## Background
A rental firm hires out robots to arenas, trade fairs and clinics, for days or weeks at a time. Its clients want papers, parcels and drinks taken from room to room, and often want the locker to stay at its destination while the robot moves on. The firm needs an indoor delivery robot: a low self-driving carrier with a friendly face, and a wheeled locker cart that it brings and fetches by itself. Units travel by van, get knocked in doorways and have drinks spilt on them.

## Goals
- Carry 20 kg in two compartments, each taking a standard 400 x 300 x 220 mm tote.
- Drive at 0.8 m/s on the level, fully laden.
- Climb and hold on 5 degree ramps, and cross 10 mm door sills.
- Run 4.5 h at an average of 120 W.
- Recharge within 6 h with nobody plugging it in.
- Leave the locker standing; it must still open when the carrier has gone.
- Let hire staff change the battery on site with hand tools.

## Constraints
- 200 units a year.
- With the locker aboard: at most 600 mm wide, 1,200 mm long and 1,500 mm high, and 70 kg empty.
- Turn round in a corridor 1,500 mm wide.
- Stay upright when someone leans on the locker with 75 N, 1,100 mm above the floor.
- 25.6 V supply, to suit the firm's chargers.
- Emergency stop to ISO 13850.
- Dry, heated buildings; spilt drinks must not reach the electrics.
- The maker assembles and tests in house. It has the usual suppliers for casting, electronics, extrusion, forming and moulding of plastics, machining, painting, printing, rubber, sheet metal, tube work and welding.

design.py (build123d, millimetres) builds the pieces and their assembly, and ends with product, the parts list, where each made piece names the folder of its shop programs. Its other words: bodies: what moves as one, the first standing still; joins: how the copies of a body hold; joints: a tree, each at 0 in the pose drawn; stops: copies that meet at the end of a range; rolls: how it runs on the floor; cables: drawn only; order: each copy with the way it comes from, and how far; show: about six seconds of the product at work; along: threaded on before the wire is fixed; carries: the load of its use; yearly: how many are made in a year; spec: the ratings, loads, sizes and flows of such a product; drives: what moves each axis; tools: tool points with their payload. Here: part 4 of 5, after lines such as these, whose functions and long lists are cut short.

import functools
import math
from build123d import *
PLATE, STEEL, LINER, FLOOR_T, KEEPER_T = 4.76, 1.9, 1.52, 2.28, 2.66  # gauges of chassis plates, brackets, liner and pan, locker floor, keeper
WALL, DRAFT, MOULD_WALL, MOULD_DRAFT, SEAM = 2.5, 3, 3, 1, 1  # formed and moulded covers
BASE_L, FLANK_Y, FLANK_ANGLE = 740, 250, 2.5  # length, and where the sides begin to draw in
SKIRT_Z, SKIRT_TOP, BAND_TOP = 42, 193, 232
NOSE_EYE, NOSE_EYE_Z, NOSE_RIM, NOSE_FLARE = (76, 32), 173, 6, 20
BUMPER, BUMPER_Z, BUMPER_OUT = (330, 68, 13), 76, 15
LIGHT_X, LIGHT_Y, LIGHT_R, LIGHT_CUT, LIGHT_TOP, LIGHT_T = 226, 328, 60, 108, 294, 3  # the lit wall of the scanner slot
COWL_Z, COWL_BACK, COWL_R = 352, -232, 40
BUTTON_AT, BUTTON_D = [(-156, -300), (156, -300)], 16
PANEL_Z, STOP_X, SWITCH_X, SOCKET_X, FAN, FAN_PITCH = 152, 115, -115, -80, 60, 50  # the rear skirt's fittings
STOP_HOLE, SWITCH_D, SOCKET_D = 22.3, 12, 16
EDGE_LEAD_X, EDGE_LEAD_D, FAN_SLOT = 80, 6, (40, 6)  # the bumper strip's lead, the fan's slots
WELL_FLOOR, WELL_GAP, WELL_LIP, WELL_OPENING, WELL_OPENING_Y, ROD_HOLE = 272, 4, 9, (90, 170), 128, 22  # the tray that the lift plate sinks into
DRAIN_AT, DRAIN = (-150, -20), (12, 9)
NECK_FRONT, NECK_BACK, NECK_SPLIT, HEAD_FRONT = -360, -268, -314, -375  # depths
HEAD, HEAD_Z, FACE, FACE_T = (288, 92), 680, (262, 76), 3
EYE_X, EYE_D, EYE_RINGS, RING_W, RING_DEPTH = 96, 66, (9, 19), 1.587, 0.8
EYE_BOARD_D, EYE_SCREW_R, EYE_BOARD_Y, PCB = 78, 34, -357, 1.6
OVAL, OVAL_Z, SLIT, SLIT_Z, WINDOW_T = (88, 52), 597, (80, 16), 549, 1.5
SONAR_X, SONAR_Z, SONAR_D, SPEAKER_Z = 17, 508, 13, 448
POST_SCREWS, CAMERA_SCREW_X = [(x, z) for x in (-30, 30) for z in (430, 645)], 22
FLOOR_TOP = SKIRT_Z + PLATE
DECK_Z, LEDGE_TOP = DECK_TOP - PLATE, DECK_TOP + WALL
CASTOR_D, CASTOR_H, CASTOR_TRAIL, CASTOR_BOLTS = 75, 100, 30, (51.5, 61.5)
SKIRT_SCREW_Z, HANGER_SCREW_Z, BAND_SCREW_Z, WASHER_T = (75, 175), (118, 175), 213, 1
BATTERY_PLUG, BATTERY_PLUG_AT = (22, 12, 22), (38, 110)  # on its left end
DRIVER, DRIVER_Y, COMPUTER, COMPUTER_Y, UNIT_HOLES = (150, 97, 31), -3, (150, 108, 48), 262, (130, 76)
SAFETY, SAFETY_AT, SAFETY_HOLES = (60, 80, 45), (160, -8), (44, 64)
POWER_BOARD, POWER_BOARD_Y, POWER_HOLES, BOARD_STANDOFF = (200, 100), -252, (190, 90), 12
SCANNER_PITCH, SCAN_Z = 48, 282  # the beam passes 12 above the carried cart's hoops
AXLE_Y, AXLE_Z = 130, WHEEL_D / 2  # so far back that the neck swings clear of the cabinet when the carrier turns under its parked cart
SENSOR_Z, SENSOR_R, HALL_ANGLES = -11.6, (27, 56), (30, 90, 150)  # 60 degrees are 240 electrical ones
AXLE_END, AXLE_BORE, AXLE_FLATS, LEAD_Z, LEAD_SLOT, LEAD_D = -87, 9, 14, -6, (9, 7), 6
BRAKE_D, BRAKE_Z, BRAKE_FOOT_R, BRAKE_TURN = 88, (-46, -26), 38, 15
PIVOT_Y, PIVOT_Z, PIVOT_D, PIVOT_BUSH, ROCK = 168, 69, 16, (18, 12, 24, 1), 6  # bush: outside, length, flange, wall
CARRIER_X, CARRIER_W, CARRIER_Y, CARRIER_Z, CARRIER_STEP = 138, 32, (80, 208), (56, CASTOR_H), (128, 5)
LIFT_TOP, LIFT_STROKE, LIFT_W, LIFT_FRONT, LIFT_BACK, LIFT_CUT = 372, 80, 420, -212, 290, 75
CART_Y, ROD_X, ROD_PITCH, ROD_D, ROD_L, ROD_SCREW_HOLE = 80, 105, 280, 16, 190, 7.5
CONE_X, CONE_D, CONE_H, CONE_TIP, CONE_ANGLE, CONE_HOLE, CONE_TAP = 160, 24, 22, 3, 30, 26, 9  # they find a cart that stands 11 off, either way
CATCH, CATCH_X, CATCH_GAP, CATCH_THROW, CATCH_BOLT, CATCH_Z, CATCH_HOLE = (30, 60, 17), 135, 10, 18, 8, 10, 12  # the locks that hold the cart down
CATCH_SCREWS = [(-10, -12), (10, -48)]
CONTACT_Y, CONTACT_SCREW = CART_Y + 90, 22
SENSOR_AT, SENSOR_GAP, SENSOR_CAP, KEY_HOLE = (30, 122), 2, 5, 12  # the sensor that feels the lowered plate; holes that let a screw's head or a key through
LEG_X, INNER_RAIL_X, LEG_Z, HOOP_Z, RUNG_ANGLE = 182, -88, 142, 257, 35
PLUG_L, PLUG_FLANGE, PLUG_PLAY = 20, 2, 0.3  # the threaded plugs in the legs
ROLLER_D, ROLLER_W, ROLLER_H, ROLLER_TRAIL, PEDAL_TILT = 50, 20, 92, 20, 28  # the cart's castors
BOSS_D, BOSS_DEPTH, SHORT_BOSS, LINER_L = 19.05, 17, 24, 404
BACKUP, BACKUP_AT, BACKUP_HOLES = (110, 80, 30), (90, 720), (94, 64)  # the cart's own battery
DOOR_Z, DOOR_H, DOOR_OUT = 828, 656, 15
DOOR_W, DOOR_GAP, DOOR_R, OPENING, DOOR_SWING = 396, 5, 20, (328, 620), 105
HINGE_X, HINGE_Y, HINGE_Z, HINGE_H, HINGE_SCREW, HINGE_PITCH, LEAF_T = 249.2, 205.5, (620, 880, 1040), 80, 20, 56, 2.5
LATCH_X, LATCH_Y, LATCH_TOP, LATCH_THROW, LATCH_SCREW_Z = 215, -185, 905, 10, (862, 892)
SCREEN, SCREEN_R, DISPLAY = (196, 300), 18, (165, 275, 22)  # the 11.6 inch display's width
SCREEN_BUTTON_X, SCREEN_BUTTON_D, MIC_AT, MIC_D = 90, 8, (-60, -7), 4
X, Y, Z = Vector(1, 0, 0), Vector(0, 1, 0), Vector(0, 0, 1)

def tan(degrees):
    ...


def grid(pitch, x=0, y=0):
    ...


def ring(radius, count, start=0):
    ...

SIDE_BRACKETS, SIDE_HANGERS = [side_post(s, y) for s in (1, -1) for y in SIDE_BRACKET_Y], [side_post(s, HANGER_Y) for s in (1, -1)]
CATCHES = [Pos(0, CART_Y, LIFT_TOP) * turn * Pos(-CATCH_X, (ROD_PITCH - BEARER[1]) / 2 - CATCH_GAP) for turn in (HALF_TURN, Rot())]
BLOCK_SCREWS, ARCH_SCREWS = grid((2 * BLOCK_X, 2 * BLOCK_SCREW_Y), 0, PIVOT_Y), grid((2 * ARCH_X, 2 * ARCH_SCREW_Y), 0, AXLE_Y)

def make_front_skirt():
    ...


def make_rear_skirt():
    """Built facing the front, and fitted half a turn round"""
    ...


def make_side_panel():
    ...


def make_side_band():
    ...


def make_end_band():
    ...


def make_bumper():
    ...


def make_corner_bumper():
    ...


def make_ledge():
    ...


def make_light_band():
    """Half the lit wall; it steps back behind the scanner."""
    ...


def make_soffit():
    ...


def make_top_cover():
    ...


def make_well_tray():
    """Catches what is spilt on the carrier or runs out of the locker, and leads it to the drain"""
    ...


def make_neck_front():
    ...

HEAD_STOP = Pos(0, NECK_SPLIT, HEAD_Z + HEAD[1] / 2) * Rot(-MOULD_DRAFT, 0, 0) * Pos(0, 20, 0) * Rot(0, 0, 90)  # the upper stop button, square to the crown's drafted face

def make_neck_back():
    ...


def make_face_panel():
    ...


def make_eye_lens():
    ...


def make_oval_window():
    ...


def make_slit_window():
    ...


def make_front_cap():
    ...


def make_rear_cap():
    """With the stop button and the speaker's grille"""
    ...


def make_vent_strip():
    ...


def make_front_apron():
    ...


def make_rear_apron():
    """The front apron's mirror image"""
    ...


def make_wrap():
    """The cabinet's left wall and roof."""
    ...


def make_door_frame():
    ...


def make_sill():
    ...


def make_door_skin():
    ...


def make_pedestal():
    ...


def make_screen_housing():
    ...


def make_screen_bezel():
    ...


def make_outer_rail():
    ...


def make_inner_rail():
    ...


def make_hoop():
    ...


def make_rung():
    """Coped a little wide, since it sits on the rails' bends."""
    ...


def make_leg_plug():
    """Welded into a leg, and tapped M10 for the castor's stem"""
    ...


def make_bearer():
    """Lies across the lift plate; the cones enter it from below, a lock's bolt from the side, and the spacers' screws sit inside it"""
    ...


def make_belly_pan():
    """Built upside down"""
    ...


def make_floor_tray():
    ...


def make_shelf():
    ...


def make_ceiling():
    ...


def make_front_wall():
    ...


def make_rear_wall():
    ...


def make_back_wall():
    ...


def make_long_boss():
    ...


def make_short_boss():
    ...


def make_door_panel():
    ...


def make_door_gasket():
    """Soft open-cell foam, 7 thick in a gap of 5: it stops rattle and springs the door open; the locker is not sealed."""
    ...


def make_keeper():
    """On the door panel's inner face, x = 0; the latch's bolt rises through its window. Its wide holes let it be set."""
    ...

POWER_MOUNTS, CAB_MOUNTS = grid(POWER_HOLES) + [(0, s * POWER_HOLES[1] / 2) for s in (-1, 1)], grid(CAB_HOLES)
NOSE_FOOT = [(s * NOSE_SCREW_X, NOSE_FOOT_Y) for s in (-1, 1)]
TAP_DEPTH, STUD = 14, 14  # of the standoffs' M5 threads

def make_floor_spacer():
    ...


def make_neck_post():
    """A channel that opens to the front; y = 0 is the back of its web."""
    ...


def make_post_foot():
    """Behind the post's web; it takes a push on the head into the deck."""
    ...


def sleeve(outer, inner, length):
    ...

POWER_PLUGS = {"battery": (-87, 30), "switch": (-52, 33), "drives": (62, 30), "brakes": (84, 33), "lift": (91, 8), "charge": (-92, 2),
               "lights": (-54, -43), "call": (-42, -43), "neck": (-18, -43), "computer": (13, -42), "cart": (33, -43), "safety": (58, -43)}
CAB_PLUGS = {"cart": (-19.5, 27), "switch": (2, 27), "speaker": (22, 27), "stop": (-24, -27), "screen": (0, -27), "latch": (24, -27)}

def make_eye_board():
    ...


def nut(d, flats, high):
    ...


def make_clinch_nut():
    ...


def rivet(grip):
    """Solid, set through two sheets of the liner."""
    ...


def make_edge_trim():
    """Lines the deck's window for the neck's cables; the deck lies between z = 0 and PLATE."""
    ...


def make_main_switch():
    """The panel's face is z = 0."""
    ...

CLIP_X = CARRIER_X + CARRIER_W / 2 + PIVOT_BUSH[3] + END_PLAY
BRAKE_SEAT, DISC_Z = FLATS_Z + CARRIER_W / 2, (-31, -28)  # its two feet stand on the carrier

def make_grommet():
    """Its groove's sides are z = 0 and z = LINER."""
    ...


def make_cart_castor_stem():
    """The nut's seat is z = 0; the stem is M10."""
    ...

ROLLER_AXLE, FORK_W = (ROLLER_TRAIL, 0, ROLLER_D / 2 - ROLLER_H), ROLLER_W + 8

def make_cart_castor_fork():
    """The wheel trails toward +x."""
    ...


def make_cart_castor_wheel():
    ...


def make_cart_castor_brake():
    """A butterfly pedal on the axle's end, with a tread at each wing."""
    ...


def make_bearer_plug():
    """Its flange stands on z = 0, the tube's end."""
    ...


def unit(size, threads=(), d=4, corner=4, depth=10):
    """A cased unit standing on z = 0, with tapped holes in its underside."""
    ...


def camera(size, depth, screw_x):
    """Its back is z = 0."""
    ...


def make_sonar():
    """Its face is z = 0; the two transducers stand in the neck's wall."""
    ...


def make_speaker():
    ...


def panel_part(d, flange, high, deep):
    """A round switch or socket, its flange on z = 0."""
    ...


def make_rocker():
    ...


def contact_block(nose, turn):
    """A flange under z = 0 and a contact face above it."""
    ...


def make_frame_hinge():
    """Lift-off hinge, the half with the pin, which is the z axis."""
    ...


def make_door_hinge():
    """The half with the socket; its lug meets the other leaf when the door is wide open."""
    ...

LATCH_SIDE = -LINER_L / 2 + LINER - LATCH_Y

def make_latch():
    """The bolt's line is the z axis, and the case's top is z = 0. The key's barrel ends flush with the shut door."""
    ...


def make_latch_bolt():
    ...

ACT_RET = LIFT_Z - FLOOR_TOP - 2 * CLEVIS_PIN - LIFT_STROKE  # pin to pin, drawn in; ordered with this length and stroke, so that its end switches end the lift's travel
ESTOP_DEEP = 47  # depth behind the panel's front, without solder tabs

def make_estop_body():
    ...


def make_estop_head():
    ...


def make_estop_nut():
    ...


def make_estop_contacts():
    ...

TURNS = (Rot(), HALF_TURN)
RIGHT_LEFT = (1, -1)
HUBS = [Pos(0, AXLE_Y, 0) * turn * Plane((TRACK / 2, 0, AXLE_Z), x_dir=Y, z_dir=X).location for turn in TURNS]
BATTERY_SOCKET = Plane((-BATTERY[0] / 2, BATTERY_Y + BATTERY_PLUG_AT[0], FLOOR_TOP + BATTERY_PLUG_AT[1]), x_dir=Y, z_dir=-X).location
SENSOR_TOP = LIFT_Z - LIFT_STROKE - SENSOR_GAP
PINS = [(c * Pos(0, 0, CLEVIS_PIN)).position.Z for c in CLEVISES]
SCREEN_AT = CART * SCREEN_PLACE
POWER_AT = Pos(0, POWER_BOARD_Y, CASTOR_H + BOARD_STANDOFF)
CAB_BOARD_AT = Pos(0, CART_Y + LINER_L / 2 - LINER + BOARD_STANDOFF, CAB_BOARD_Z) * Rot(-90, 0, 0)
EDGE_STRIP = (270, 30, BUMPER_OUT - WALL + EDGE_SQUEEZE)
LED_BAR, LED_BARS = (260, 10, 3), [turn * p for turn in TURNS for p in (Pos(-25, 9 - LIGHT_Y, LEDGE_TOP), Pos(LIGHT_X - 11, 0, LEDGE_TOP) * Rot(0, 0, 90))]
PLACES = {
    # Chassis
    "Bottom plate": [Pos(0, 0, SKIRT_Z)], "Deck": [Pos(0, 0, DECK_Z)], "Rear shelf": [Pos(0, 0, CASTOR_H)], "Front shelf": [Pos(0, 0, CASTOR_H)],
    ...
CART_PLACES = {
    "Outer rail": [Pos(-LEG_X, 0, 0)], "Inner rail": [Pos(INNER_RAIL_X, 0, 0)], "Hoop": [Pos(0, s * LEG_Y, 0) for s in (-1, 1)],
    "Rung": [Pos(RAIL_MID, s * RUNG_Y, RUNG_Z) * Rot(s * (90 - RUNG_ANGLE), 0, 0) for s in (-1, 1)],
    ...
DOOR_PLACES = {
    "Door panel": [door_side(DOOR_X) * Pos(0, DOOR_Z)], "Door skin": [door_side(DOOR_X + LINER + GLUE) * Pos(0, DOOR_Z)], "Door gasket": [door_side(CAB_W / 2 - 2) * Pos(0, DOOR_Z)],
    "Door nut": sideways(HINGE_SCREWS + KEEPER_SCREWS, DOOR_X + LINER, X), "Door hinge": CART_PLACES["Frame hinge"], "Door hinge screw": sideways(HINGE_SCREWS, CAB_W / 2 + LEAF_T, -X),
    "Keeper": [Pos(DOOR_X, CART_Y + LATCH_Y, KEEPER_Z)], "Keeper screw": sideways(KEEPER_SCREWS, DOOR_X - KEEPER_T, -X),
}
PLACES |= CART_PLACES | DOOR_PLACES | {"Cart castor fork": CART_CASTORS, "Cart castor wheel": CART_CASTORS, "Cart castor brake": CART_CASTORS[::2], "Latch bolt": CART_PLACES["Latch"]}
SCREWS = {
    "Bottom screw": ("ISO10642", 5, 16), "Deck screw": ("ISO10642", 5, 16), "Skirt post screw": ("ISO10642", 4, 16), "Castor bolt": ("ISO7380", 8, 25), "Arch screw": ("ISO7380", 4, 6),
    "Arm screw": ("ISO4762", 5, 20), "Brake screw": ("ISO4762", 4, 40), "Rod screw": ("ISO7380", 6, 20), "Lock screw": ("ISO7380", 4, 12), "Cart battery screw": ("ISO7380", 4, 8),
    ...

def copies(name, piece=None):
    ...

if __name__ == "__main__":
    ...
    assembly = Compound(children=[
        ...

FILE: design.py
        *copies("Stop button nut", make_estop_nut()),  # Stop button nut
        *copies("Stop button contacts", make_estop_contacts()),  # Stop button contacts
        *copies("Cart stop button", make_estop_body()),  # Cart stop button
        *copies("Cart stop button head", make_estop_head()),  # Cart stop button head
        *copies("Cart stop button nut", make_estop_nut()),  # Cart stop button nut
        *copies("Cart stop button contacts", make_estop_contacts()),  # Cart stop button contacts
        *copies("Main switch", make_main_switch()),  # Main switch
        *copies("Switch nut", nut(SWITCH_D, 18, 6)),  # Switch nut

        *copies("Charging socket", panel_part(SOCKET_D, 19, 6, 16)),  # Charging socket
        *copies("Push button", panel_part(BUTTON_D, 19, 5, 24)),  # Push button
        *copies("Panel nut", nut(BUTTON_D, 19, 3)),  # Panel nut
        *copies("LED bar", unit(LED_BAR, corner=1)),  # LED bar
        *copies("Bumper strip", unit(EDGE_STRIP)),  # Bumper strip
        *copies("Front skirt", make_front_skirt()),  # Front skirt
        *copies("Rear skirt", make_rear_skirt()),  # Rear skirt
        *copies("Side panel", make_side_panel()),  # Side panel
        *copies("Side band", make_side_band()),  # Side band
        *copies("End band", make_end_band()),  # End band
        *copies("Skirt washer", sleeve(9, 4.1, WASHER_T)),  # Skirt washer
        *copies("Skirt screw"),  # Skirt screw
        *copies("Bumper", make_bumper()),  # Bumper
        *copies("Corner bumper", make_corner_bumper()),  # Corner bumper
        *copies("Ledge", make_ledge()),  # Ledge
        *copies("Light band", make_light_band()),  # Light band
        *copies("Soffit", make_soffit()),  # Soffit
        *copies("Top cover", make_top_cover()),  # Top cover
        *copies("Well tray", make_well_tray()),  # Well tray
        *copies("Drain tube", sleeve(*DRAIN, WELL_FLOOR - SKIRT_Z)),  # Drain tube
        *copies("Cover screw"),  # Cover screw
        *copies("Neck post", make_neck_post()),  # Neck post
        *copies("Post foot", make_post_foot()),  # Post foot
        *copies("Foot screw"),  # Foot screw
        *copies("Edge trim", make_edge_trim()),  # Edge trim
        *copies("Post screw"),  # Post screw
        *copies("Post nut", make_clinch_nut()),  # Post nut
        *copies("Neck back", make_neck_back()),  # Neck back
        *copies("Neck front", make_neck_front()),  # Neck front
        *copies("Neck back screw"),  # Neck back screw
        *copies("Neck screw"),  # Neck screw
        *copies("Face panel", make_face_panel()),  # Face panel
        *copies("Eye lens", make_eye_lens()),  # Eye lens
        *copies("Eye board", make_eye_board()),  # Eye board
        *copies("Eye screw"),  # Eye screw
        *copies("Oval window", make_oval_window()),  # Oval window
        *copies("Slit window", make_slit_window()),  # Slit window
        *copies("Depth camera", camera((64, 44), 72, CAMERA_SCREW_X)),  # Depth camera
        *copies("Face camera", unit((26, 26, 14))),  # Face camera
        *copies("Range sensor", unit((80, 20, 12))),  # Range sensor
        *copies("Ultrasonic sensor", make_sonar()),  # Ultrasonic sensor
        *copies("Speaker", make_speaker()),  # Speaker
        *copies("Outer rail", make_outer_rail()),  # Outer rail
        *copies("Inner rail", make_inner_rail()),  # Inner rail
        *copies("Hoop", make_hoop()),  # Hoop
        *copies("Rung", make_rung()),  # Rung
        *copies("Bearer", make_bearer()),  # Bearer
        *copies("Bearer plug", make_bearer_plug()),  # Bearer plug
        *copies("Leg plug", make_leg_plug()),  # Leg plug
        *copies("Cart castor stem", make_cart_castor_stem()),  # Cart castor stem
        *copies("Belly pan", make_belly_pan()),  # Belly pan
        *copies("Floor spacer", make_floor_spacer()),  # Floor spacer
        *copies("Spacer screw"),  # Spacer screw
        *copies("Floor screw"),  # Floor screw
        *copies("Contact pad", contact_block(LINER, turn=True)),  # Contact pad
        *copies("Pad screw"),  # Pad screw
        *copies("Floor tray", make_floor_tray()),  # Floor tray
        *copies("Shelf", make_shelf()),  # Shelf
        *copies("Ceiling", make_ceiling()),  # Ceiling
        *copies("Front wall", make_front_wall()),  # Front wall
        *copies("Rear wall", make_rear_wall()),  # Rear wall
        *copies("Back wall", make_back_wall()),  # Back wall
        *copies("Rivet", rivet(2 * LINER)),  # Rivet
        *copies("Floor rivet", rivet(LINER + FLOOR_T)),  # Floor rivet
        *copies("Frame nut", make_clinch_nut()),  # Frame nut
        *copies("Front cap", make_front_cap()),  # Front cap
        *copies("Rear cap", make_rear_cap()),  # Rear cap
        *copies("Wrap", make_wrap()),  # Wrap
        *copies("Door frame", make_door_frame()),  # Door frame
        *copies("Long boss", make_long_boss()),  # Long boss
        *copies("Short boss", make_short_boss()),  # Short boss
        *copies("Shell screw"),  # Shell screw
        *copies("Front apron", make_front_apron()),  # Front apron
        *copies("Rear apron", make_rear_apron()),  # Rear apron
        *copies("Apron screw"),  # Apron screw
        *copies("Vent strip", make_vent_strip()),  # Vent strip
        *copies("Cabinet switch", make_rocker()),  # Cabinet switch
        *copies("Jamb screw"),  # Jamb screw
        *copies("Sill", make_sill()),  # Sill
        *copies("Frame hinge", make_frame_hinge()),  # Frame hinge
        *copies("Frame hinge screw"),  # Frame hinge screw
        *copies("Latch", make_latch()),  # Latch
        *copies("Latch screw"),  # Latch screw
        *copies("Grommet", make_grommet()),  # Grommet
        *copies("Cart battery", unit(BACKUP, grid(BACKUP_HOLES))),  # Cart battery
        *copies("Cart battery screw"),  # Cart battery screw
        *copies("Pedestal", make_pedestal()),  # Pedestal
        *copies("Pedestal screw"),  # Pedestal screw
        *copies("Screen housing", make_screen_housing()),  # Screen housing
        *copies("Housing screw"),  # Housing screw
        *copies("Housing nut", nut(4, 7, 5)),  # Housing nut
        *copies("Display", unit(DISPLAY, corner=1)),  # Display
        *copies("Screen bezel", make_screen_bezel()),  # Screen bezel
        *copies("Bezel screw"),  # Bezel screw
        *copies("Screen button", panel_part(SCREEN_BUTTON_D - 0.2, SCREEN_BUTTON_D + 2, 5, 12)),  # Screen button
        *copies("Door panel", make_door_panel()),  # Door panel
        *copies("Door skin", make_door_skin()),  # Door skin
        *copies("Door gasket", make_door_gasket()),  # Door gasket
        *copies("Door nut", make_clinch_nut()),  # Door nut
        *copies("Door hinge", make_door_hinge()),  # Door hinge
        *copies("Door hinge screw"),  # Door hinge screw
        *copies("Keeper", make_keeper()),  # Keeper
        *copies("Keeper screw"),  # Keeper screw
        *copies("Cart castor fork", make_cart_castor_fork()),  # Cart castor fork
        *copies("Cart castor wheel", make_cart_castor_wheel()),  # Cart castor wheel
        *copies("Cart castor brake", make_cart_castor_brake()),  # Cart castor brake
        *copies("Latch bolt", make_latch_bolt()),  # Latch bolt
    ])

# ---------------------------------------------------------------- the product


def every(*names):
    return [f"{name}-{k + 1}" for name in names for k in range(len(PLACES[name]))]


def some(name, *numbers):
    return [f"{name}-{k}" for k in numbers]


def share(side, *names):
    """The right (0) or left (1) half of these pieces' copies."""
    return [c for name in names for half in [len(PLACES[name]) // 2] for c in every(name)[side * half:(side + 1) * half]]


def on_board(k, name):
    """The copies that hold the power board (0) or the cabinet board (1)."""
    return (every(name)[:len(POWER_MOUNTS)], every(name)[len(POWER_MOUNTS):])[k]


def xyz(v):
    return [round(c, 4) for c in Vector(v)]


def put(parts, way=Z, travel=60, **more):
    return {"put": [parts] if isinstance(parts, str) else parts, "from": xyz(way), "travel": travel, **more}


def axial(parts, travel=25, sign=1):
    """Steps that bring copies in along their own axes, as screws go."""
    ways = {}
    for part in parts:
        name, _, k = part.rpartition("-")
        ways.setdefault(tuple(xyz(Plane(PLACES[name][int(k) - 1]).z_dir * sign)), []).append(part)
    return [put(same, way, travel) for way, same in ways.items()]


def group(name, first, *steps):
    return {"group": name, "steps": [{"put": [first] if isinstance(first, str) else first}, *steps]}


def made(material, finish, *names, **more):
    return {name: {"folder": name.lower().replace(" ", "_"), "material": material, "finish": finish, **more} for name in names}


def bought(what, material, finish, grams, threads=()):
    return {"bought": what, "material": material, "finish": finish, "grams": grams, **({"threads": list(threads)} if threads else {})}


def tapped(points, d, depth, z=0):
    return [{"male": False, "d": d, "pitch": {3: 0.5, 4: 0.7, 6: 1, 10: 1.5, 16: 1}[d], "from": [x, y, z], "to": [x, y, z + depth]} for x, y in points]


def threaded(d, pitch, start, end):
    return [{"male": True, "d": d, "pitch": pitch, "from": [0, 0, start], "to": [0, 0, end]}]


AL, AL_SHEET, S235, WHITE, BLACK, GLOW = "aluminium 6061-T6", "aluminium 5052-H32", "mild steel S235", "white plastic", "black plastic", "#8fc4ff plastic"
PLATE_CASTOR, STEM_CASTOR = "swivel castor, top plate 77 x 67, 75 x 25 polyurethane, 75 kg", "swivel castor, M10 x 25 stem, 50 x 20 rubber, 40 kg, with or without side brake"
HUB_MOTOR = "frameless outer-rotor hub motor 124 x 20, 24 V, 150 W, 5 N m, 12 N m peak at 10 A, 20 poles"
ACTUATOR = f"self-locking screw actuator 24 V 1.5 A, 1500 N, 6 mm/s, with potentiometer, end switches and push-only nut, made to order: stroke {LIFT_STROKE}, {ACT_RET:.1f} between pins"
LOCK = "gear-motor slide bolt lock 12 V 5 W, 30 N, stroke 10, spring return, with door switch and key override"
CART_LOCK = f"gear-motor slide bolt lock 12 V 5 W, 30 N, stroke {CATCH_THROW}, spring return, holds 1000 N, with bolt switch, IP65"
BRAKE = "spring-applied hollow disc brake 88 x 20, 6 N m, 24 V 11 W"
STOP = "emergency stop button 22 mm, 40 mm head, twist release, 2 NC"
LIT_STOP = "emergency stop button 22 mm, 40 mm clear head that shows red only when lit, 12 V, twist release, 2 NC"
PIECES = {
    **made(AL, "aluminium", "Bottom plate", "Deck", "Rear shelf", "Front shelf", "Lift plate", "Lower standoff", "Cover post", "Floor spacer", "Wheel carrier", "Clevis", "Skirt post", "Post foot"),
    **made(AL, "aluminium", "Pillar", "Skirt hanger", "Shaft block", "Castor arm"), **made(AL_SHEET, "aluminium", "Wheel arch", "Battery guide"),
    **made(AL, "aluminium", "Upper standoff", threads=threaded(5, 0.8, -1.6, -STUD)),
    **made(AL, "black anodised aluminium", "Hub shell", "Hub cover"),
    **made(S235, "zinc steel", "Battery strap", "Camera bracket", "Neck post", "Axle cap", "Keeper"),
    **made(S235, "white paint", "Outer rail", "Inner rail", "Hoop", "Rung", "Bearer", "Leg plug"),
    **made("stainless steel 303", "stainless steel", "Locating cone"),
    **made("steel C45", "blackened steel", "Axle"),
    **made("brass C360", "nickel", "Dock pin"), **made("acetal (POM)", BLACK, "Dock block"),
    **made("rubber NBR", "black rubber", "Stop washer"), **made("rubber EPDM", "#7d7b72 rubber", "Corner bumper"), **made("foam", "black rubber", "Door gasket", "Hub gasket", "Battery pad"),
    **made(AL_SHEET, "aluminium", "Floor tray", "Shelf", "Ceiling", "Front wall", "Rear wall", "Back wall"), **made(AL_SHEET, "white paint", "Door panel"), **made(AL_SHEET, "black paint", "Belly pan"),
    **made("ABS", WHITE, "Front skirt", "Rear skirt", "Side panel", "Bumper", "Ledge", "Soffit", "Top cover", "Front cap", "Rear cap", "Wrap", "Door frame", "Door skin", "Long boss", "Short boss"),
    **made("ABS", WHITE, "Neck front", "Neck back", "Front apron", "Rear apron", "Pedestal", "Screen housing"),
    **made("ABS", "#55585c plastic", "Screen bezel"), **made("ABS", "#45403e plastic", "Vent strip"), **made("ABS", "grey plastic", "Sill"), **made("ABS", BLACK, "Well tray"),
    **made("acrylic", BLACK, "Side band", "End band", "Face panel", "Oval window", "Slit window"),  # black to the eye, clear to infrared
    **made("acrylic", GLOW, "Light band", "Eye lens"),  # opal white, and blue only when lit
    **made("FR4", "green", "Power board", "Cabinet board", "Eye board"),
    **{name: {"bought": f"{kind} {d}x{length}" if kind == "TAPPING" else f"{kind} M{d}x{length}", "finish": "blackened steel" if name == "Apron screw" else "zinc steel"} for name, (kind, d, length) in SCREWS.items()},
    "Castor nut": {"bought": "ISO7040 M8"}, "Clevis nut": {"bought": "ISO7040 M6"}, "Dock nut": {"bought": "ISO7040 M6"}, "Housing nut": {"bought": "ISO10511 M4"}, "Shaft set screw": {"bought": "ISO4026 M5x8"},
    "Frame nut": {"bought": "CLINCH M4"}, "Door nut": {"bought": "CLINCH M4"}, "Post nut": {"bought": "CLINCH M4"}, "Switch nut": {"bought": "ISO4035 M12x1"}, "Board standoff": {"bought": f"STANDOFF M3x{BOARD_STANDOFF}"},
    "Bearing inner ring": {"bought": "BEARING 6003"}, "Bearing outer ring": {"bought": "BEARING 6003"},
    "Rivet": {"bought": f"RIVET 4x{2 * LINER}", "finish": "aluminium"}, "Floor rivet": {"bought": f"RIVET 4x{LINER + FLOOR_T:g}", "finish": "aluminium"},
    "Castor plate": bought(PLATE_CASTOR, "zinc steel", "zinc steel", 153), "Castor fork": bought(PLATE_CASTOR, "zinc steel", "zinc steel", 194), "Castor wheel": bought(PLATE_CASTOR, "rubber", "dark grey rubber", 87),
    "Cart castor stem": bought(STEM_CASTOR, "zinc steel", "blackened steel", 45, threaded(10, 1.5, 0, 25)),
    "Cart castor fork": bought(STEM_CASTOR, "zinc steel", "chrome", 70), "Cart castor wheel": bought(STEM_CASTOR, "rubber", "#2c2424 rubber", 40), "Cart castor brake": bought(STEM_CASTOR, "zinc steel", "chrome", 12),
    "Skirt washer": bought("rubber washer 4 x 9 x 1", "rubber EPDM", "white rubber", 0.1), "Grommet": bought("grommet for a hole of 10, bore 5", "rubber", "black rubber", 0.5),
    "Bearer plug": bought("ribbed end plug for 44.45 x 31.75 tube, wall 1.5", "LDPE", BLACK, 6),
    "Edge trim": bought("U-section edge trim for 5 mm plate, cut to length", "rubber EPDM", "black rubber", 3), "Lead bush": bought("cable bush for a bore of 9, cable 6", "rubber", "black rubber", 0.5),
    "Lead sleeve": bought("silicone cable sleeve 7 x 0.5, cut to length", "silicone", "black rubber", 0.1),
    "Rocker bush": bought("flanged composite bush 16 x 18 x 12, flange 24", "steel and PTFE", "bronze", 6.3),
    "Rocker shaft": bought(f"ground shaft 16 f7 x {2 * CLIP_X + 5.6:.0f}, with two circlip grooves", "steel", "chrome", 495),
    "Circlip": bought("shaft circlip DIN 471 16 x 1, groove 15.2 x 1.1", "spring steel", "blackened steel", 0.8) | {"flexible": True},
    "Wave washer": bought("wave spring washer 17 x 24 x 0.25, for 17 mm shaft, 30 N", "spring steel", "steel", 0.4) | {"flexible": True},
    "Brake": bought(BRAKE, "steel and copper", "zinc steel", 650, tapped(ring(BRAKE_FOOT_R, 2), 4, 10, BRAKE_SEAT)), "Brake disc": bought(BRAKE, "steel", "steel", 70),
    "Drain tube": bought("PVC tube 12 x 9, cut to length", "PVC", "grey plastic", 16),
    "Axle key": bought("parallel key DIN6885 A 6 x 6 x 14, steel C45", "steel C45", "steel", 4),
    "Stator": bought(HUB_MOTOR, "electrical steel and copper", "copper", 950), "Magnet ring": bought(HUB_MOTOR, "steel and NdFeB", "nickel", 285),
    "Sensor board": bought("hub sensor board, three Hall sensors and 1024-line encoder head, 5 V", "FR4", "green plastic", 12),
    "Encoder ring": bought("magnetic encoder ring 44 x 52 x 4", "ferrite", BLACK, 9),
    "Tyre": bought("solid rubber bond-on tyre 165 x 44, bore 138", "rubber", "black rubber", 310),
    "Lift actuator": bought(ACTUATOR, "aluminium and zinc", "aluminium", 723), "Actuator rod": bought(ACTUATOR, "stainless steel", "chrome", 277),
    "Guide bush": bought("flanged linear ball bush LMF16LUU, 16 x 28 x 70", "steel", "steel", 190),
    "Guide rod": bought(f"hardened ground guide shaft 16 h6 x {ROD_L}, tapped M6, with spanner flats", "steel", "chrome", 290, tapped([(0, 0)], 6, -17)),
    "Spring contacts": bought("docking connector, 8 spring contacts, travel 5, 5 A, with sealed flange, IP65", "PBT-GF30", BLACK, 50),
    "Cart lock": bought(CART_LOCK, "zinc", "zinc steel", 120, tapped(CATCH_SCREWS, 4, 9)), "Cart lock bolt": bought(CART_LOCK, "steel", "nickel", 15),
    "Lift sensor": bought("inductive safety sensor M12, non-flush, range 8 mm, two outputs, 24 V", "brass", "nickel", 28, threaded(12, 1, -62, -SENSOR_CAP)),
    "Safety relay": bought("configurable safety relay 24 V 3 W, six two-channel inputs with test pulses, manual reset, two short-proof 2 A outputs", "PC", "yellow plastic", 220, tapped(grid(SAFETY_HOLES), 4, 10)),
    "Contact pad": bought("docking connector target, 8 gold pads, 5 A, with sealed flange, IP65", "PBT-GF30", BLACK, 30, tapped([(-CONTACT_SCREW, 0), (CONTACT_SCREW, 0)], 4, -9)),
    "Battery": bought("LiFePO4 battery pack 25.6 V 22 Ah, 30 A, with BMS protection, fuse and thermistor", "ABS", "blue plastic", 5000),
    "Battery plug": bought("keyed battery plug, 2 poles, 30 V 40 A", "PA6", "yellow plastic", 15),
    "Cart battery": bought("LiFePO4 backup pack 12.8 V 3 Ah, 12 V in and out, with charger, BMS protection, fuse and thermistor", "ABS", "blue plastic", 380, tapped(grid(BACKUP_HOLES), 4, 10)),
    "Motor driver": bought("two-channel brushless servo driver 24 V, 2 x 15 A, CAN, with separate logic supply", "aluminium", "black paint", 420, tapped(grid(UNIT_HOLES), 4, 10)),
    "Computer": bought("fanless navigation computer 9 to 36 V, 25 W, with IMU, Wi-Fi and 4G", "aluminium", "dark grey paint", 850, tapped(grid(UNIT_HOLES), 4, 10)),
    "Scanner": bought("laser scanner 360 degrees, 25 m, 5 V 2 W", "PC", BLACK, 190, tapped(grid((SCANNER_PITCH, SCANNER_PITCH)), 3, -9)),
    "Nose camera": bought("stereo obstacle camera, USB 5 V 2 W", "aluminium", "#63636b plastic", 70, tapped([(x, 0) for x, _ in NOSE_FOOT], 4, 9)),
    "Depth camera": bought("depth camera, USB 5 V 3 W", "aluminium", BLACK, 160, tapped([(-CAMERA_SCREW_X, 0), (CAMERA_SCREW_X, 0)], 4, 9)),
    "Face camera": bought("infrared camera module, USB 5 V 1 W", "ABS", BLACK, 10), "Range sensor": bought("infrared range sensor bar 5 V 0.5 W", "ABS", BLACK, 18),
    "Ultrasonic sensor": bought("ultrasonic range sensor, two transducers, 5 V, RS-485", "ABS", BLACK, 16), "Speaker": bought("loudspeaker 40 x 9, 8 ohm, 2 W", "steel", BLACK, 18),
    "Fan": bought("axial fan 60 x 60 x 15, 12 V 1.5 W, 28 m3/h", "PBT-GF30", BLACK, 35), "LED bar": bought("blue LED bar 260 x 10, 12 V 2 W", "aluminium", GLOW, 15),
    "Stop button": bought(STOP, "pa6", BLACK, 14, threaded(22, 1.5, -13, -0.5)), "Stop button head": bought(STOP, "pa6", "red plastic", 14), "Stop button contacts": bought(STOP, "pa6", "grey plastic", 28),
    "Stop button nut": bought(STOP, "pa6", "grey plastic", 4, [{"male": False, "d": 22, "pitch": 1.5, "from": [0, 0, -8], "to": [0, 0, -2]}]),
    "Cart stop button": bought(LIT_STOP, "pa6", BLACK, 14, threaded(22, 1.5, -13, -0.5)), "Cart stop button contacts": bought(LIT_STOP, "pa6", "grey plastic", 28),
    "Cart stop button head": bought(LIT_STOP, "PC", "red plastic", 14),  # clear, and red only when lit
    "Cart stop button nut": bought(LIT_STOP, "pa6", "grey plastic", 4, [{"male": False, "d": 22, "pitch": 1.5, "from": [0, 0, -8], "to": [0, 0, -2]}]),
    "Panel nut": bought("panel nut M16 x 1", "brass", "nickel", 3, tapped([(0, 0)], 16, 3)),
    "Main switch": bought("heavy-duty toggle switch M12, on-off, 30 V 25 A dc", "PA6 and brass", "nickel", 32, threaded(12, 1, -WALL, 12 - WALL)), "Cabinet switch": bought("snap-in rocker switch 22 x 36, 30 V 10 A", "PA6", BLACK, 12),
    "Charging socket": bought("charging socket 16 mm with cap, 30 V 8 A", "zinc", "nickel", 14, threaded(16, 1, -12, 0)), "Push button": bought("panel push button 16 mm, 24 V 1 A", "PA6", BLACK, 9, threaded(16, 1, -12, 0)),
    "Bumper strip": bought("safety edge switch strip 270 x 30, self-adhesive, NC, opens within 1 mm, 24 V", "rubber", "black rubber", 75),
    "Display": bought("11.6 inch touch display with computer and amplifier, 12 V 10 W", "glass", "#101418 glass", 620), "Screen button": bought("flanged push button 8 mm, 12 V 0.1 A", "PA6", "dark grey plastic", 2),
    "Frame hinge": bought("lift-off hinge 80, pin half", "zinc", "nickel", 60), "Door hinge": bought("lift-off hinge 80, socket half with stop at 105 degrees", "zinc", "nickel", 53),
    "Latch": bought(LOCK, "steel", "zinc steel", 160, [{"male": False, "d": 4, "pitch": 0.7, "from": [0, LATCH_SIDE, z - LATCH_TOP], "to": [0, LATCH_SIDE + 8, z - LATCH_TOP]} for z in LATCH_SCREW_Z]),
    "Latch bolt": bought(LOCK, "steel", "nickel", 15),
}

SIDES = ("right", "left")
CORNERS = ("front left", "rear left", "front right", "rear right")
LEGS = ("front left", "front right", "rear left", "rear right")
BODIES = {"base": ["Bottom plate-1"]}
JOINTS = []
REAR_CASTORS = (4, 2)  # right, left


def castor_fixings(name, k):
    return every(name)[4 * k - 4:4 * k]


for k, (side, rear) in enumerate(zip(SIDES, REAR_CASTORS)):
    BODIES[f"{side} carrier"] = share(k, "Wheel carrier", "Rocker bush", "Castor arm", "Arm screw", "Axle cap", "Cap screw", "Brake", "Brake screw", "Axle", "Axle key", "Lead bush", "Lead sleeve", "Stator", "Sensor board", "Wave washer", "Bearing inner ring")
    BODIES[f"{side} carrier"] += [f"Castor plate-{rear}", *castor_fixings("Castor bolt", rear), *castor_fixings("Castor nut", rear)]
    BODIES[f"{side} wheel"] = share(k, "Hub shell", "Hub cover", "Hub gasket", "Hub screw", "Magnet ring", "Encoder ring", "Bearing outer ring", "Brake disc", "Tyre")
    JOINTS += [{"name": f"{side} suspension", "type": "hinge", "on": "base", "moves": f"{side} carrier", "at": [RIGHT_LEFT[k] * CARRIER_X, PIVOT_Y, PIVOT_Z], "axis": [1, 0, 0], "range": [-ROCK, ROCK], "holds_by": "load"},
               {"name": f"{side} wheel", "type": "hinge", "on": f"{side} carrier", "moves": f"{side} wheel", "at": xyz(HUBS[k].position), "axis": [1, 0, 0]}]
# The cart stands on the lift plate, centred by the cones and held down by two bolts. Set down, it sags 3 when full and clears the cones by 7 and the rim by 5.
# The carrier then rolls 30 forward, turns on the spot to the right, and leaves by the cart's open side; it fetches the cart the same way back.
# "cart seat" is only the gap that opens under the cart
BODIES["lift"] = every("Lift plate", "Guide rod", "Rod screw", "Locating cone", "Cone screw", "Cart lock", "Lock screw", "Spring contacts", "Contact screw", "Actuator rod") + share(1, "Clevis", "Clevis screw", "Clevis bolt", "Clevis nut")
CART_LOCKS = ("front lock", "rear lock")
UNLOCKED, LOCKED = dict.fromkeys(CART_LOCKS, CATCH_THROW), dict.fromkeys(CART_LOCKS, 0)
BODIES["cart"] = every("Cabinet board", *CART_PLACES) + on_board(1, "Board standoff") + on_board(1, "Board screw") + share(1, "Speaker")
CART_DROP = LEG_Z - PLUG_FLANGE - ROLLER_H  # from here down the cart stands on its own castors, and the plate sinks clear of it
BODIES["door"], BODIES["latch"] = every(*DOOR_PLACES), ["Latch bolt-1"]
CART_GAP = LIFT_STROKE - CART_DROP
BODIES |= {name: [bolt] for name, bolt in zip(CART_LOCKS, every("Cart lock bolt"))}
JOINTS += [{"name": "lift", "type": "slide", "on": "base", "moves": "lift", "at": [0, CART_Y, LIFT_TOP], "axis": [0, 0, 1], "range": [-LIFT_STROKE, 0], "after": {**UNLOCKED, "cart seat": CART_GAP}},
           *[{"name": name, "type": "slide", "on": "lift", "moves": name, "at": xyz((c * Pos(0, 0, CATCH_Z)).position), "axis": xyz(-Plane(c).y_dir), "range": [0, CATCH_THROW]} for name, c in zip(CART_LOCKS, CATCHES)],
           {"name": "cart seat", "type": "slide", "on": "lift", "moves": "cart", "at": [0, CART_Y, LIFT_TOP], "axis": [0, 0, 1], "range": [0, CART_GAP], "after": UNLOCKED, "lifts_off": True},
           {"name": "latch", "type": "slide", "on": "cart", "moves": "latch", "at": [LATCH_X, CART_Y + LATCH_Y, LATCH_TOP], "axis": [0, 0, -1], "range": [0, LATCH_THROW]},
           {"name": "door", "type": "hinge", "on": "cart", "moves": "door", "at": [HINGE_X, CART_Y + HINGE_Y, DOOR_Z], "axis": [0, 0, 1], "range": [0, DOOR_SWING], "after": {"latch": LATCH_THROW}, "holds_by": "hand"}]
for piece, hosts, names, axle in (("Castor", ("base", "left carrier", "base", "right carrier"), CORNERS, (-CASTOR_TRAIL, 0, CASTOR_D / 2 - CASTOR_H)), ("Cart castor", ["cart"] * 4, LEGS, ROLLER_AXLE)):
    for k, (corner, on, place) in enumerate(zip(names, hosts, PLACES[f"{piece} fork"])):
        name = f"{corner} {piece.lower()}"
        BODIES[f"{name} swivel"], BODIES[name] = [f"{piece} fork-{k + 1}"], [f"{piece} wheel-{k + 1}"]
        JOINTS += [{"name": f"{name} swivel", "type": "hinge", "on": on, "moves": f"{name} swivel", "at": xyz(place.position), "axis": [0, 0, 1]},
                   {"name": name, "type": "hinge", "on": f"{name} swivel", "moves": name, "at": xyz((place * Pos(*axle)).position), "axis": xyz(Plane(place).y_dir)}]
for leg, brake in zip(LEGS[::2], every("Cart castor brake")):
    BODIES[f"{leg} cart castor swivel"].append(brake)


def joined(parts, to, how):
    """Each of the parts to its own share of the others."""
    return [[part, to[k * len(to) // len(parts)], how] for k, part in enumerate(parts)]


JOINS = [
    *joined(every("Rocker bush"), every("Wheel carrier"), "press"), *joined(every("Stator"), every("Axle"), "press"), *joined(every("Sensor board"), every("Stator"), "glue"),
    *joined(every("Brake disc"), every("Hub cover"), "press"), *joined(some("Bearing outer ring", 1, 3), every("Hub cover"), "press"), *joined(some("Bearing outer ring", 2, 4), every("Hub shell"), "press"),
    *joined(every("Magnet ring"), every("Hub shell"), "glue"), *joined(every("Tyre"), every("Hub shell"), "glue"), *joined(every("Encoder ring"), every("Hub cover"), "glue"),
    *joined(on_board(0, "Board standoff"), ["Front shelf-1"], "press"), *joined(on_board(1, "Board standoff"), ["Rear wall-1"], "press"),
    *joined(every("Frame nut")[:3], ["Front wall-1"], "press"), *joined(every("Frame nut")[3:], ["Rear wall-1"], "press"),
    *joined(every("Post nut"), ["Neck post-1"], "press"), *joined(every("Lead bush"), every("Axle"), "press"), *joined(every("Lead sleeve"), every("Axle"), "press"), *joined(every("Door nut"), ["Door panel-1"], "press"),
    *joined(every("Bumper strip"), every("Front skirt", "Rear skirt"), "glue"), *joined(every("Bumper"), every("Bumper strip"), "glue"), *joined(every("Corner bumper"), every("Front skirt", "Rear skirt"), "glue"),
    *joined(every("Light band", "LED bar"), ["Ledge-1"], "glue"), *joined(every("Soffit", "Well tray"), ["Top cover-1"], "glue"), ["Drain tube-1", "Well tray-1", "glue"],
    *joined(every("Battery pad"), every("Battery strap"), "glue"), *joined(every("Stop washer"), ["Bottom plate-1"], "glue"), ["Battery plug-1", "Battery-1", "press"], ["Screen button-1", "Screen bezel-1", "glue"],
    ["Sill-1", "Door frame-1", "glue"], *[["Belly pan-1", bearer, "glue"] for bearer in every("Bearer")],
    ["Cabinet switch-1", "Wrap-1", "snap"],  # its spring wings are not drawn
    *joined(every("Face panel", "Eye lens", "Oval window", "Slit window", "Face camera", "Range sensor", "Ultrasonic sensor"), ["Neck front-1"], "glue"), *joined(every("Speaker"), every("Neck front", "Rear cap"), "glue"),
    # MIG fillets all round the copes, flare welds on the bearers
    *[[part, rail_copy, "weld"] for part in every("Hoop", "Rung", "Bearer") for rail_copy in every("Outer rail", "Inner rail")],
    *joined(every("Leg plug"), ["Outer rail-1", "Hoop-1", "Outer rail-1", "Hoop-2"], "weld"), *joined(every("Bearer plug"), every("Bearer"), "press"),
    *joined(every("Long boss"), every("Front cap", "Rear cap"), "glue"), *joined(every("Short boss")[:8], ["Wrap-1"], "glue"), *joined(every("Short boss")[8:], every("Front cap", "Rear cap"), "glue"),
    ["Vent strip-1", "Front cap-1", "glue"], *joined(every("Door skin", "Door gasket"), ["Door panel-1"], "glue"),
]


def drive_unit(k):
    """The steps that build one hub wheel with its brake, its carrier and its castor arm."""
    side, out = SIDES[k], X * (1 - 2 * k)
    one = lambda name: share(k, name)
    bearing = lambda n: [one("Bearing inner ring")[n], one("Bearing outer ring")[n]]
    return [
        group(f"{side} shell", one("Hub shell"), put(bearing(1), -out), put(one("Magnet ring"), -out), put(one("Tyre"), out)),
        group(f"{side} cover", one("Hub cover"), put(bearing(0), out), put(one("Encoder ring"), out), put(one("Hub gasket"), out)),
        group(f"{side} hub", one("Axle"), put(one("Axle key") + one("Lead sleeve")), put(one("Stator"), out), put(one("Sensor board"), -out, 110), put(one("Wave washer"), out), put(f"@{side} shell", out, 70), put(f"@{side} cover", -out, 100),
              *axial(one("Hub screw")), put(one("Brake") + one("Brake disc"), -out, 80), put(one("Lead bush"), -out)),
        group(f"{side} carrier", one("Wheel carrier"), *axial(one("Rocker bush"))),
        group(f"{side} arm", one("Castor arm"), *plate_castor(REAR_CASTORS[k])),
    ]


def rocker(k):
    """The steps that hang one side on the shaft."""
    side, out = SIDES[k], X * (1 - 2 * k)
    one = lambda name: share(k, name)
    return [put(one("Shaft block"), out, 80), put(f"@{side} carrier", out), put(one("Circlip"), out), *axial(one("Shaft set screw")),
            put(f"@{side} hub", Z, 120), put(one("Axle cap")), *axial(one("Cap screw")), *axial(one("Brake screw"), 50), put(f"@{side} arm", Z, 150), *axial(one("Arm screw"))]


def castor(piece, head, k):
    return [f"{piece} {part}-{k}" for part in (head, "fork", "wheel")]


def plate_castor(k):
    """The bolts are led in from the side, past the fork."""
    bolts = castor_fixings("Castor bolt", k)
    return [put(castor("Castor", "plate", k), -Z), *[{"put": pair, "path": [[0, 0, -29], [out, 0, 0], [0, 0, -100]]} for pair, out in ((bolts[:2], -15), (bolts[2:], 15))], *axial(castor_fixings("Castor nut", k))]


def stop_button(piece, k=1):
    return [*axial([f"{piece}-{k}", f"{piece} head-{k}"], 60), *axial([f"{piece} nut-{k}"], 150, -1), *axial([f"{piece} contacts-{k}"], 150, -1)]


CABINET_OUT = 600
POST_FIXINGS = [every("Skirt post screw")[k:k + 2] for k in range(0, len(PLACES["Skirt post screw"]), 2)]  # the posts' feet, their heads, the hangers
ORDER = [
    *drive_unit(0), *drive_unit(1),
    group("rear axle", "Rocker shaft-1", *rocker(0), *rocker(1)),
    group("rear shelf", "Rear shelf-1", put("Computer-1"), *axial(every("Computer screw"))),
    group("nose camera", "Camera bracket-1", put("Nose camera-1", -Y), *axial(some("Camera screw", 1, 2))),
    group("front shelf", "Front shelf-1", *axial(on_board(0, "Board standoff"), sign=-1), *plate_castor(1), *plate_castor(3), put("@nose camera"), *axial(some("Camera screw", 3, 4)), put("Power board-1"), *axial(on_board(0, "Board screw"))),
    group("dock", "Dock block-1", put(every("Dock pin"), -Z), put(every("Dock nut"))),
    group("actuator", "Clevis-1", put(every("Lift actuator", "Actuator rod")), *axial(["Clevis bolt-1"], 60), *axial(["Clevis nut-1"])),
    *[group(f"{side} strap", share(k, "Battery strap"), put(share(k, "Battery pad"), -Z)) for k, side in enumerate(SIDES)],
    group("neck post", "Neck post-1", *axial(every("Post nut"))),
    group("neck back", "Neck back-1", *stop_button("Stop button", 2)),
    group("deck", "Deck-1", put(every("Scanner"), -Z), *axial(every("Scanner screw")), put(every("Guide bush"), Z, 80), *axial(every("Guide screw")), put("Edge trim-1"),
          *[step for k, hanger in enumerate(every("Skirt hanger")) for step in (put(hanger, -Z), *axial(POST_FIXINGS[len(SIDE_BRACKETS) * 2 + k]))],
          put(every("Wheel arch"), -Z), *axial(every("Arch screw")), put("Lift sensor-1", Z, 80), *axial(some("Switch nut", 2, 3), 60),
          put("Post foot-1"), *axial(every("Foot screw")), put("@neck post"), *axial(every("Post screw"))),
    group("rear skirt", "Rear skirt-1", put("Fan-1", -Y), *axial(every("Fan screw")), *stop_button("Stop button"),
          put("Main switch-1", -Y), put(["Charging socket-1", "Bumper strip-2"], Y), *axial(["Switch nut-1", "Panel nut-1"]), put("Bumper-2", Y), *axial(share(1, "Corner bumper"))),
    group("front skirt", "Front skirt-1", put("Bumper strip-1", -Y), put("Bumper-1", -Y), *axial(share(0, "Corner bumper"))),
    group("ledge", "Ledge-1", put(every("Light band")), put(every("LED bar"))),
    group("hood", "Top cover-1", put(every("Push button")), *axial(some("Panel nut", 2, 3)), put("Well tray-1", -Z), put("Soffit-1", -Z), put("Drain tube-1", -Z)),
    group("face", "Neck front-1", put(every("Face panel", "Oval window", "Slit window"), -Y), put(every("Eye lens"), -Y), put(every("Eye board", "Face camera", "Range sensor", "Ultrasonic sensor") + ["Speaker-1"], Y, 70), *axial(every("Eye screw"))),
    group("lift plate", "Lift plate-1", put(["Spring contacts-1", "Clevis-2"], -Z), put(every("Locating cone")), *[put(share(k, "Cart lock", "Cart lock bolt")) for k in (0, 1)],
          *axial(every("Cone screw", "Lock screw", "Contact screw") + share(1, "Clevis screw"))),
    # The cart
    group("rear wall", "Rear wall-1", *axial(every("Frame nut")[3:], 10), *axial(on_board(1, "Board standoff"), sign=-1), put(every("Cabinet board", "Cart battery"), Y), *axial(on_board(1, "Board screw") + every("Cart battery screw"))),
    group("front wall", "Front wall-1", *axial(every("Frame nut")[:3], 10), put(["Latch-1", "Latch bolt-1"], -X), *axial(every("Latch screw")), put("Grommet-1", Y)),
    group("liner", every("Floor tray", "Shelf", "Ceiling"), put("@front wall", -Y), put("@rear wall", Y), put("Back wall-1", -X), *axial(every("Rivet", "Floor rivet"))),
    group("pan", "Belly pan-1", put("Contact pad-1"), *axial(every("Pad screw"))),
    group("screen", "Pedestal-1", *axial(["Screen housing-1"]), *axial(every("Housing screw")), {"put": every("Housing nut"), "path": [xyz(Plane(SCREEN_AT).z_dir * -8), [0, 0, -80]]}, *axial(["Display-1"], 40), *axial(["Screen bezel-1"]), *axial(every("Bezel screw", "Screen button"))),
    group("wrap", "Wrap-1", *axial(every("Short boss")[:8]), put("Cabinet switch-1", -X), put("@screen"), *axial(every("Pedestal screw"))),
    group("front cap", "Front cap-1", put(share(0, "Long boss") + some("Short boss", 9, 10, 11), Y, 90), put("Vent strip-1", -Y)),
    group("rear cap", "Rear cap-1", put(share(1, "Long boss") + some("Short boss", 12, 13, 14) + ["Speaker-2"], -Y, 90), *stop_button("Cart stop button")),
    group("door", "Door panel-1", *axial(every("Door nut"), 10), put(every("Door hinge", "Keeper", "Door gasket"), -X), *axial(every("Door hinge screw", "Keeper screw")), put("Door skin-1", X)),
    group("cart", "Outer rail-1", put(every("Rung"), X), put("Inner rail-1", X), put(every("Hoop"), X, 150), put(every("Bearer"), -Z),
          put(every("Leg plug"), -Z), *axial(every("Bearer plug")), *[put(castor("Cart castor", "stem", k) + some("Cart castor brake", *brake), -Z) for k, brake in ((1, [1]), (2, []), (3, [2]), (4, []))],
          put(every("Floor spacer")), *axial(every("Spacer screw"), 80), put("@pan", -Z), put("@liner", Z, 100), *axial(every("Floor screw")),
          put("Door frame-1", X), *axial(every("Jamb screw")), put(every("Sill", "Frame hinge"), X), *axial(every("Frame hinge screw")), put("@wrap", -X, CABINET_OUT),
          *[{"put": [f"@{end} cap"], "path": [[0, s * 30, 0], [0, 0, 120], [0, s * 300, 0]]} for s, end in ((-1, "front"), (1, "rear"))],
          *[{"put": step["put"], "path": [xyz(Vector(step["from"]) * 60), [CABINET_OUT, 0, 0]]} for step in axial(every("Shell screw"))],
          *[{"put": [f"{end} apron-1"], "path": [[0, s * 40, 0], [0, 0, 120]]} for s, end in ((-1, "Front"), (1, "Rear"))], *axial(every("Apron screw")),
          # The door is set on its pins while open, and then swung shut, which pushes the bolt down; the two moves are made as one here
          {"put": ["@door"], "lead": 52, "at": [HINGE_X, CART_Y + HINGE_Y, DOOR_Z], "aside": {"Latch bolt-1": [0, 0, -LATCH_THROW]}, "path": [[0, 0, 13], [100, 0, 0]]}),
    # The base. Each part is screwed from below as it is placed.
    {"put": ["Bottom plate-1"]}, put("@dock", -Z), *axial(every("Dock screw")), put(every("Stop washer")), put("@actuator"), *axial(share(0, "Clevis screw")),
    put("Motor driver-1"), *axial(share(0, "Driver screw")), put("Safety relay-1"), *axial(share(1, "Driver screw")),
    *[step for post, fixing in zip(every("Lower standoff", "Pillar"), every("Bottom screw")) for step in (put(post), *axial([fixing]))],
    *[step for post, fixings in zip(every("Skirt post"), POST_FIXINGS) for step in (put(post), *axial(fixings))],
    put("@rear axle", Z, 200), *axial(every("Bottom screw")[-len(BLOCK_SCREWS):]),
    put(every("Battery guide")), put("@right strap"), *axial(every("Strap screw")[2:]), put("Battery-1", -X, 420), put("@left strap", -X, 120), *axial(every("Strap screw")[:2]),
    put("@front shelf", Z, 200), put("@rear shelf", Z, 200), put(every("Upper standoff")),
    put("@deck", Z, 250), *axial(every("Deck screw") + sum(POST_FIXINGS[len(SIDE_BRACKETS):2 * len(SIDE_BRACKETS)], [])), *axial(["Battery plug-1"], 100),
    put("@front skirt", -Y, 150), put("@rear skirt", Y, 150), put("End band-1", -Y, 150), put("End band-2", Y, 150), put(share(0, "Side panel", "Side band"), X), put(share(1, "Side panel", "Side band"), -X), *axial(every("Skirt washer")), *axial(every("Skirt screw")),
    put("@ledge", Z, 500), put(every("Cover post")), put("@hood", Z, 450), *axial(every("Cover screw")),
    put("Depth camera-1", -Y), *axial(some("Camera screw", 5, 6)), put("@neck back", Y), *axial(every("Neck back screw")), put("@face", -Y, 100), *axial(every("Neck screw")),
    # The rods are screwed to the plate, through wide holes, while they stand in their bushes: so they run in line.
    put(every("Guide rod"), Z, 220), put("@lift plate", Z, 250), *axial(["Clevis bolt-2"], 60), *axial(["Clevis nut-2"]), *axial(every("Rod screw")),
    {"put": ["@cart"], "aside": {bolt: xyz(Plane(c).y_dir * -CATCH_THROW) for bolt, c in zip(every("Cart lock bolt"), CATCHES)}, "path": [[0, 0, CONE_H + 4], [-600, 0, 0]]},
]


def cable(d, *way, body="base", finish="black rubber"):
    """A cable through these corners, each rounded to four diameters; a name among them changes the body."""
    points = []
    for item in way:
        if isinstance(item, str):
            body = item
        else:
            points.append((body, Vector(item)))
    ways = [(b[1] - a[1]).normalized() for a, b in zip(points, points[1:])]
    through = [[points[0][0], xyz(points[0][1]), xyz(ways[0])]]
    for (on, corner), before, after in zip(points[1:], ways, ways[1:]):
        back = 4 * d * tan(before.get_angle(after) / 2)
        through += [[on, xyz(corner - before * back), xyz(before)], [on, xyz(corner + after * back), xyz(after)]]
    return {"d": d, "finish": finish, "through": through + [[points[-1][0], xyz(points[-1][1]), xyz(ways[-1])]]}

def plug(name, rise, shift=0):
    """From a plug of the power board straight up to this height."""
    foot = (POWER_AT * Pos(*POWER_PLUGS[name], PCB)).position + X * shift
    return foot, (foot.X, foot.Y, rise)


def cabinet_plug(name, out):
    """From a plug of the cabinet board straight out to this y."""
    foot = (CAB_BOARD_AT * Pos(*CAB_PLUGS[name], PCB)).position
    return foot, (foot.X, out, foot.Z)


COMPUTER_FRONT, DRIVER_BACK, BAY_Y = COMPUTER_Y - COMPUTER[1] / 2, DRIVER_Y + DRIVER[1] / 2, CART_Y + LINER_L / 2 + 30


def relay(u, v, rise):
    """Down from this height to a terminal on the safety relay."""
    x, y = SAFETY_AT[0] + u, SAFETY_AT[1] + v
    return (x, y, rise), (x, y, FLOOR_TOP + SAFETY[2])


def within(place, *points):
    return [(place * Pos(*p)).position for p in points]


def to_button(x, y):
    """Up through the deck, ahead of the well, to a button on the cowl."""
    return (x * 0.72, -234, 220), (x * 0.72, -234, 275), (x * 0.85, -264, 308), (x, y, 310), (x, y, COWL_Z - 24)


def port(x, rise):
    """From the computer's front face, up to this height."""
    return (x, COMPUTER_FRONT, 125), (x, COMPUTER_FRONT - 22, 125), (x, COMPUTER_FRONT - 22, rise)


# Each cable holds both poles, and is tied to the chassis beside its plug; the ties are not drawn
# Rails
#   25.6 V battery, 25 A fuse: battery plug, power board, the loop through the main switch. Charged at 6 A through two diodes, from dock pins or socket, ahead of the switch:
#     3.7 h switched off, 4.8 h with the computer awake.
#   25.6 V lift, 1 A, behind relay K1 and a 2 A fuse: the DRV8871 bridge. 25.6 V drives, 20 A peak, behind K1 and K2: the motor driver (2 x 10 A peak).
#     K2 closes first, both rails are charged through 47 ohm, and then K1 closes. The controller reads both rails, and so finds a welded contact.
#   25.6 V system, 5 A fuse, 4.5 A peak: both converters, the safety relay with the coils and brakes that it feeds (2 A fuse),
#     and the computer, which feeds the fan, the driver's logic and, by USB, cameras and scanners.
#   12 V converter, 3.4 A peak: LED bars and eyes (2 A fuse); cart locks and, by the docking contacts, the cart (3 A fuse).
#   5 V converter, 0.3 A drawn: controller, RS-485, neck sensors, the lift's potentiometer.
# Loads and inputs
#   Hub motors: the driver's two channels; each hub lead has three phases, Hall and encoder wires. The driver hangs on the computer's CAN.
#   Brakes: the brakes plug, 1 A to lift them and then half of it. They fall in at every stop, without power, and when the controller parks; each holds 6 N m, and 5 degrees laden ask 2.9.
#   Lift actuator and its potentiometer: the lift plug. It moves only while both scanners see nobody near. It can't pull: once the cart stands, a finger under the plate bears its 40 N.
#   Cart locks: the cart plug, by the lift cable; they are drawn only for an exchange. Left button on the cowl: the call plug.
#   Eyes, speaker, range and ultrasonic sensors: the neck plug.
#   Safety relay: by the safety plug one output feeds K1's coil, the other K2's and the brakes. Its inputs are pulsed and short-proof, each on two channels:
#     rear and upper stop buttons, joined in series at the relay: either opens both relays until the right button on the cowl resets them;
#     bumper strips: open K2, and let the robot creep back after a standstill. They back up the scanners, whose field stops it short of cart and obstacle;
#     cart loop (docking contacts and the cabinet's stop button), lock switches, lift sensor: K2 closes only with the plate right down, or with the loop closed and both bolts shot.
#     Nothing bridges the loop, so a cart that sits badly is never driven; a loop that opens while the bolts are shot opens K1 too.
#   Cart: its own battery takes 12 V from the contacts and feeds, through the switch, the cabinet board; this feeds display, speaker and the lock (0.4 A) with its door switch.
#   Lamp of the cart's stop button: the cart plug, by a docking contact of its own, never the cart's battery. The power board cuts it whenever the cart locks are drawn.
CABLES = [
    cable(7, *within(BATTERY_SOCKET, (0, 0, BATTERY_PLUG[2]), (0, 0, 55), (0, -58, 55)), (-120, -170, 215), *plug("battery", 215)[::-1], finish="red rubber"),
    cable(7, *plug("switch", 218), (54, -130, 218), (54, 290, 218), (-SWITCH_X, 290, 218), (-SWITCH_X, 290, PANEL_Z), (-SWITCH_X, 348, PANEL_Z), finish="red rubber"),
    cable(7, *plug("drives", 190), (62, -50, 190), (108, -10, 140), (108, -10, 62), (DRIVER[0] / 2, -10, 62), finish="red rubber"),
    *[cable(6, (s * DRIVER[0] / 2, 35, 60), (s * 105, 35, 60), (s * 105, 60, 135), (s * 80, AXLE_Y, 135), f"{side} carrier", (s * 80, AXLE_Y, AXLE_Z), *within(hub, (0, 0, -24))) for s, side, hub in zip(RIGHT_LEFT, SIDES, HUBS)],
    *[cable(2, *within(hub, (x, -1.2, -24), (x, -1.2, LEAD_Z + 1), (x, 31.5, LEAD_Z + 1)), body=f"{side} carrier") for side, hub in zip(SIDES, HUBS) for x in (-2, 0, 2)],
    *[cable(2, *within(hub, (0, 1.2, -24), (0, 1.2, LEAD_Z - 1.5), (0, SENSOR_R[0], LEAD_Z - 1.5)), body=f"{side} carrier") for side, hub in zip(SIDES, HUBS)],
    *[cable(3, *plug("brakes", 196, 2 * s), (s * 86, -120, 196), (s * 86, 70, 196), (s * 105, 115, 160), f"{side} carrier", *within(hub, (0, 36, -72), (0, 36, BRAKE_Z[0]))) for s, side, hub in zip(RIGHT_LEFT, SIDES, HUBS)],
    cable(4, *plug("lift", 186), (76, -190, 186), (76, -70, 186), (60, -20, 150), (-38, 20, 200), (-38, CART_Y, 200), (-38, CART_Y, PINS[0] + 102)),
    cable(4, *plug("computer", 226), (-10, -200, 226), (-45, -20, 226), (-45, 120, 226), *port(-20, 226)[::-1]),
    cable(4, (40, COMPUTER_FRONT, 125), (40, 150, 125), (40, 100, 60), (40, DRIVER_BACK, 60), finish="blue rubber"),
    cable(3, (0, COMPUTER_Y + COMPUTER[1] / 2, 122), (0, 334, 122), (0, 334, PANEL_Z), (0, BASE_L / 2 - WALL - 15, PANEL_Z)),
    cable(4, *port(-60, 190), (-60, 220, 222), (-110, 310, 222), (-150, 310, 222)),
    cable(4, *port(20, 208), (72, 100, 208), (75, -200, 208), (110, -310, 220), (150, -310, 220)),
    cable(4, *port(-30, 214), (-55, 100, 214), (-55, -200, 205), (0, -270, NOSE_EYE_Z + 40), (0, -348, NOSE_EYE_Z + 40), (0, -348, NOSE_EYE_Z + NOSE_EYE[1] / 2)),
    cable(4, *port(-40, 196), (-66, 100, 205), (-66, -200, 205), (20, -296, 222), (20, -296, OVAL_Z - 22)),
    cable(3, *port(-50, 205), (-74, 100, 213), (-74, -200, 213), (14, -300, 226), (14, -300, 530), (38, -325, 555), (38, -325, 640), (0, -325, 655), (0, -325, HEAD_Z), (0, -355, HEAD_Z)),
    *[cable(3, *plug("neck", 200, 3 * s), (-13 + 4 * s, -300, 235), (-13 + 4 * s, -300, 520), (s * 38, -333, 560), (s * 38, -333, 655), (s * EYE_X, -330, HEAD_Z), (s * EYE_X, EYE_BOARD_Y + PCB, HEAD_Z)) for s in (-1, 1)],
    *[cable(2.5, *plug("neck", 205, shift), (shift - 13, -306, 232), (shift - 13, -306, z), (0, -330, z), (0, NECK_FRONT + MOULD_WALL + deep, z)) for shift, z, deep in ((-6, SPEAKER_Z, 9), (0, SONAR_Z, 12), (6, SLIT_Z, 12))],
    cable(3, *plug("call", 185), *to_button(*BUTTON_AT[0])),
    cable(3, *relay(0, -30, 210)[::-1], (135, -100, 210), *to_button(*BUTTON_AT[1])),
    cable(3, *plug("lights", 200), (-24, -296, 222), (-24, -296, 265), (-50, 9 - LIGHT_Y, 265), (-50, 9 - LIGHT_Y, LEDGE_TOP + 3)),
    *[cable(3, *within(turn, (95, 9 - LIGHT_Y, LEDGE_TOP + 3), (95, 9 - LIGHT_Y, 261), (LIGHT_X - 11, -205, 261), (LIGHT_X - 11, -120, 261), (LIGHT_X - 11, -120, LEDGE_TOP + 3))) for turn in TURNS],
    cable(3, (LIGHT_X - 11, 120, LEDGE_TOP + 3), (LIGHT_X - 11, 120, 261), (LIGHT_X - 11, 260, 261), (145, LIGHT_Y - 9, 261), (145, LIGHT_Y - 9, LEDGE_TOP + 3)),
    cable(4, *plug("safety", 192), (105, -210, 192), (130, -110, 192), *relay(18, -30, 192)),
    cable(3, (EDGE_LEAD_X, -BASE_L / 2, BUMPER_Z), (EDGE_LEAD_X, -350, BUMPER_Z), (EDGE_LEAD_X, -350, 120), (110, -320, 160), (118, -200, 200), (122, -100, 200), *relay(-18, -30, 200)),
    cable(4, (-STOP_X, BASE_L / 2 - ESTOP_DEEP, PANEL_Z), (-STOP_X, 280, PANEL_Z), (-STOP_X, 280, 188), (62, 280, 188), (62, 150, 188), (100, 15, 188), *relay(-18, 10, 188)),
    cable(4, *relay(18, -10, 228)[::-1], (125, -130, 228), (60, -306, 220), (24, -302, 217), (24, -302, 300), (36, -294, 330), (36, -294, 632), *within(HEAD_STOP, (0, 0, -ESTOP_DEEP - 22), (0, 0, -ESTOP_DEEP))),
    cable(3, (*SENSOR_AT, SENSOR_TOP - 62), (*SENSOR_AT, 176), (110, 25, 176), *relay(0, 30, 176)),
    cable(3, (-STOP_X + 5, BASE_L / 2 - ESTOP_DEEP, PANEL_Z - 12), (-STOP_X + 5, 300, PANEL_Z - 12), (-EDGE_LEAD_X - 4, 300, 128), (-EDGE_LEAD_X, 352, 120), (-EDGE_LEAD_X, 352, BUMPER_Z), (-EDGE_LEAD_X, BASE_L / 2, BUMPER_Z)),
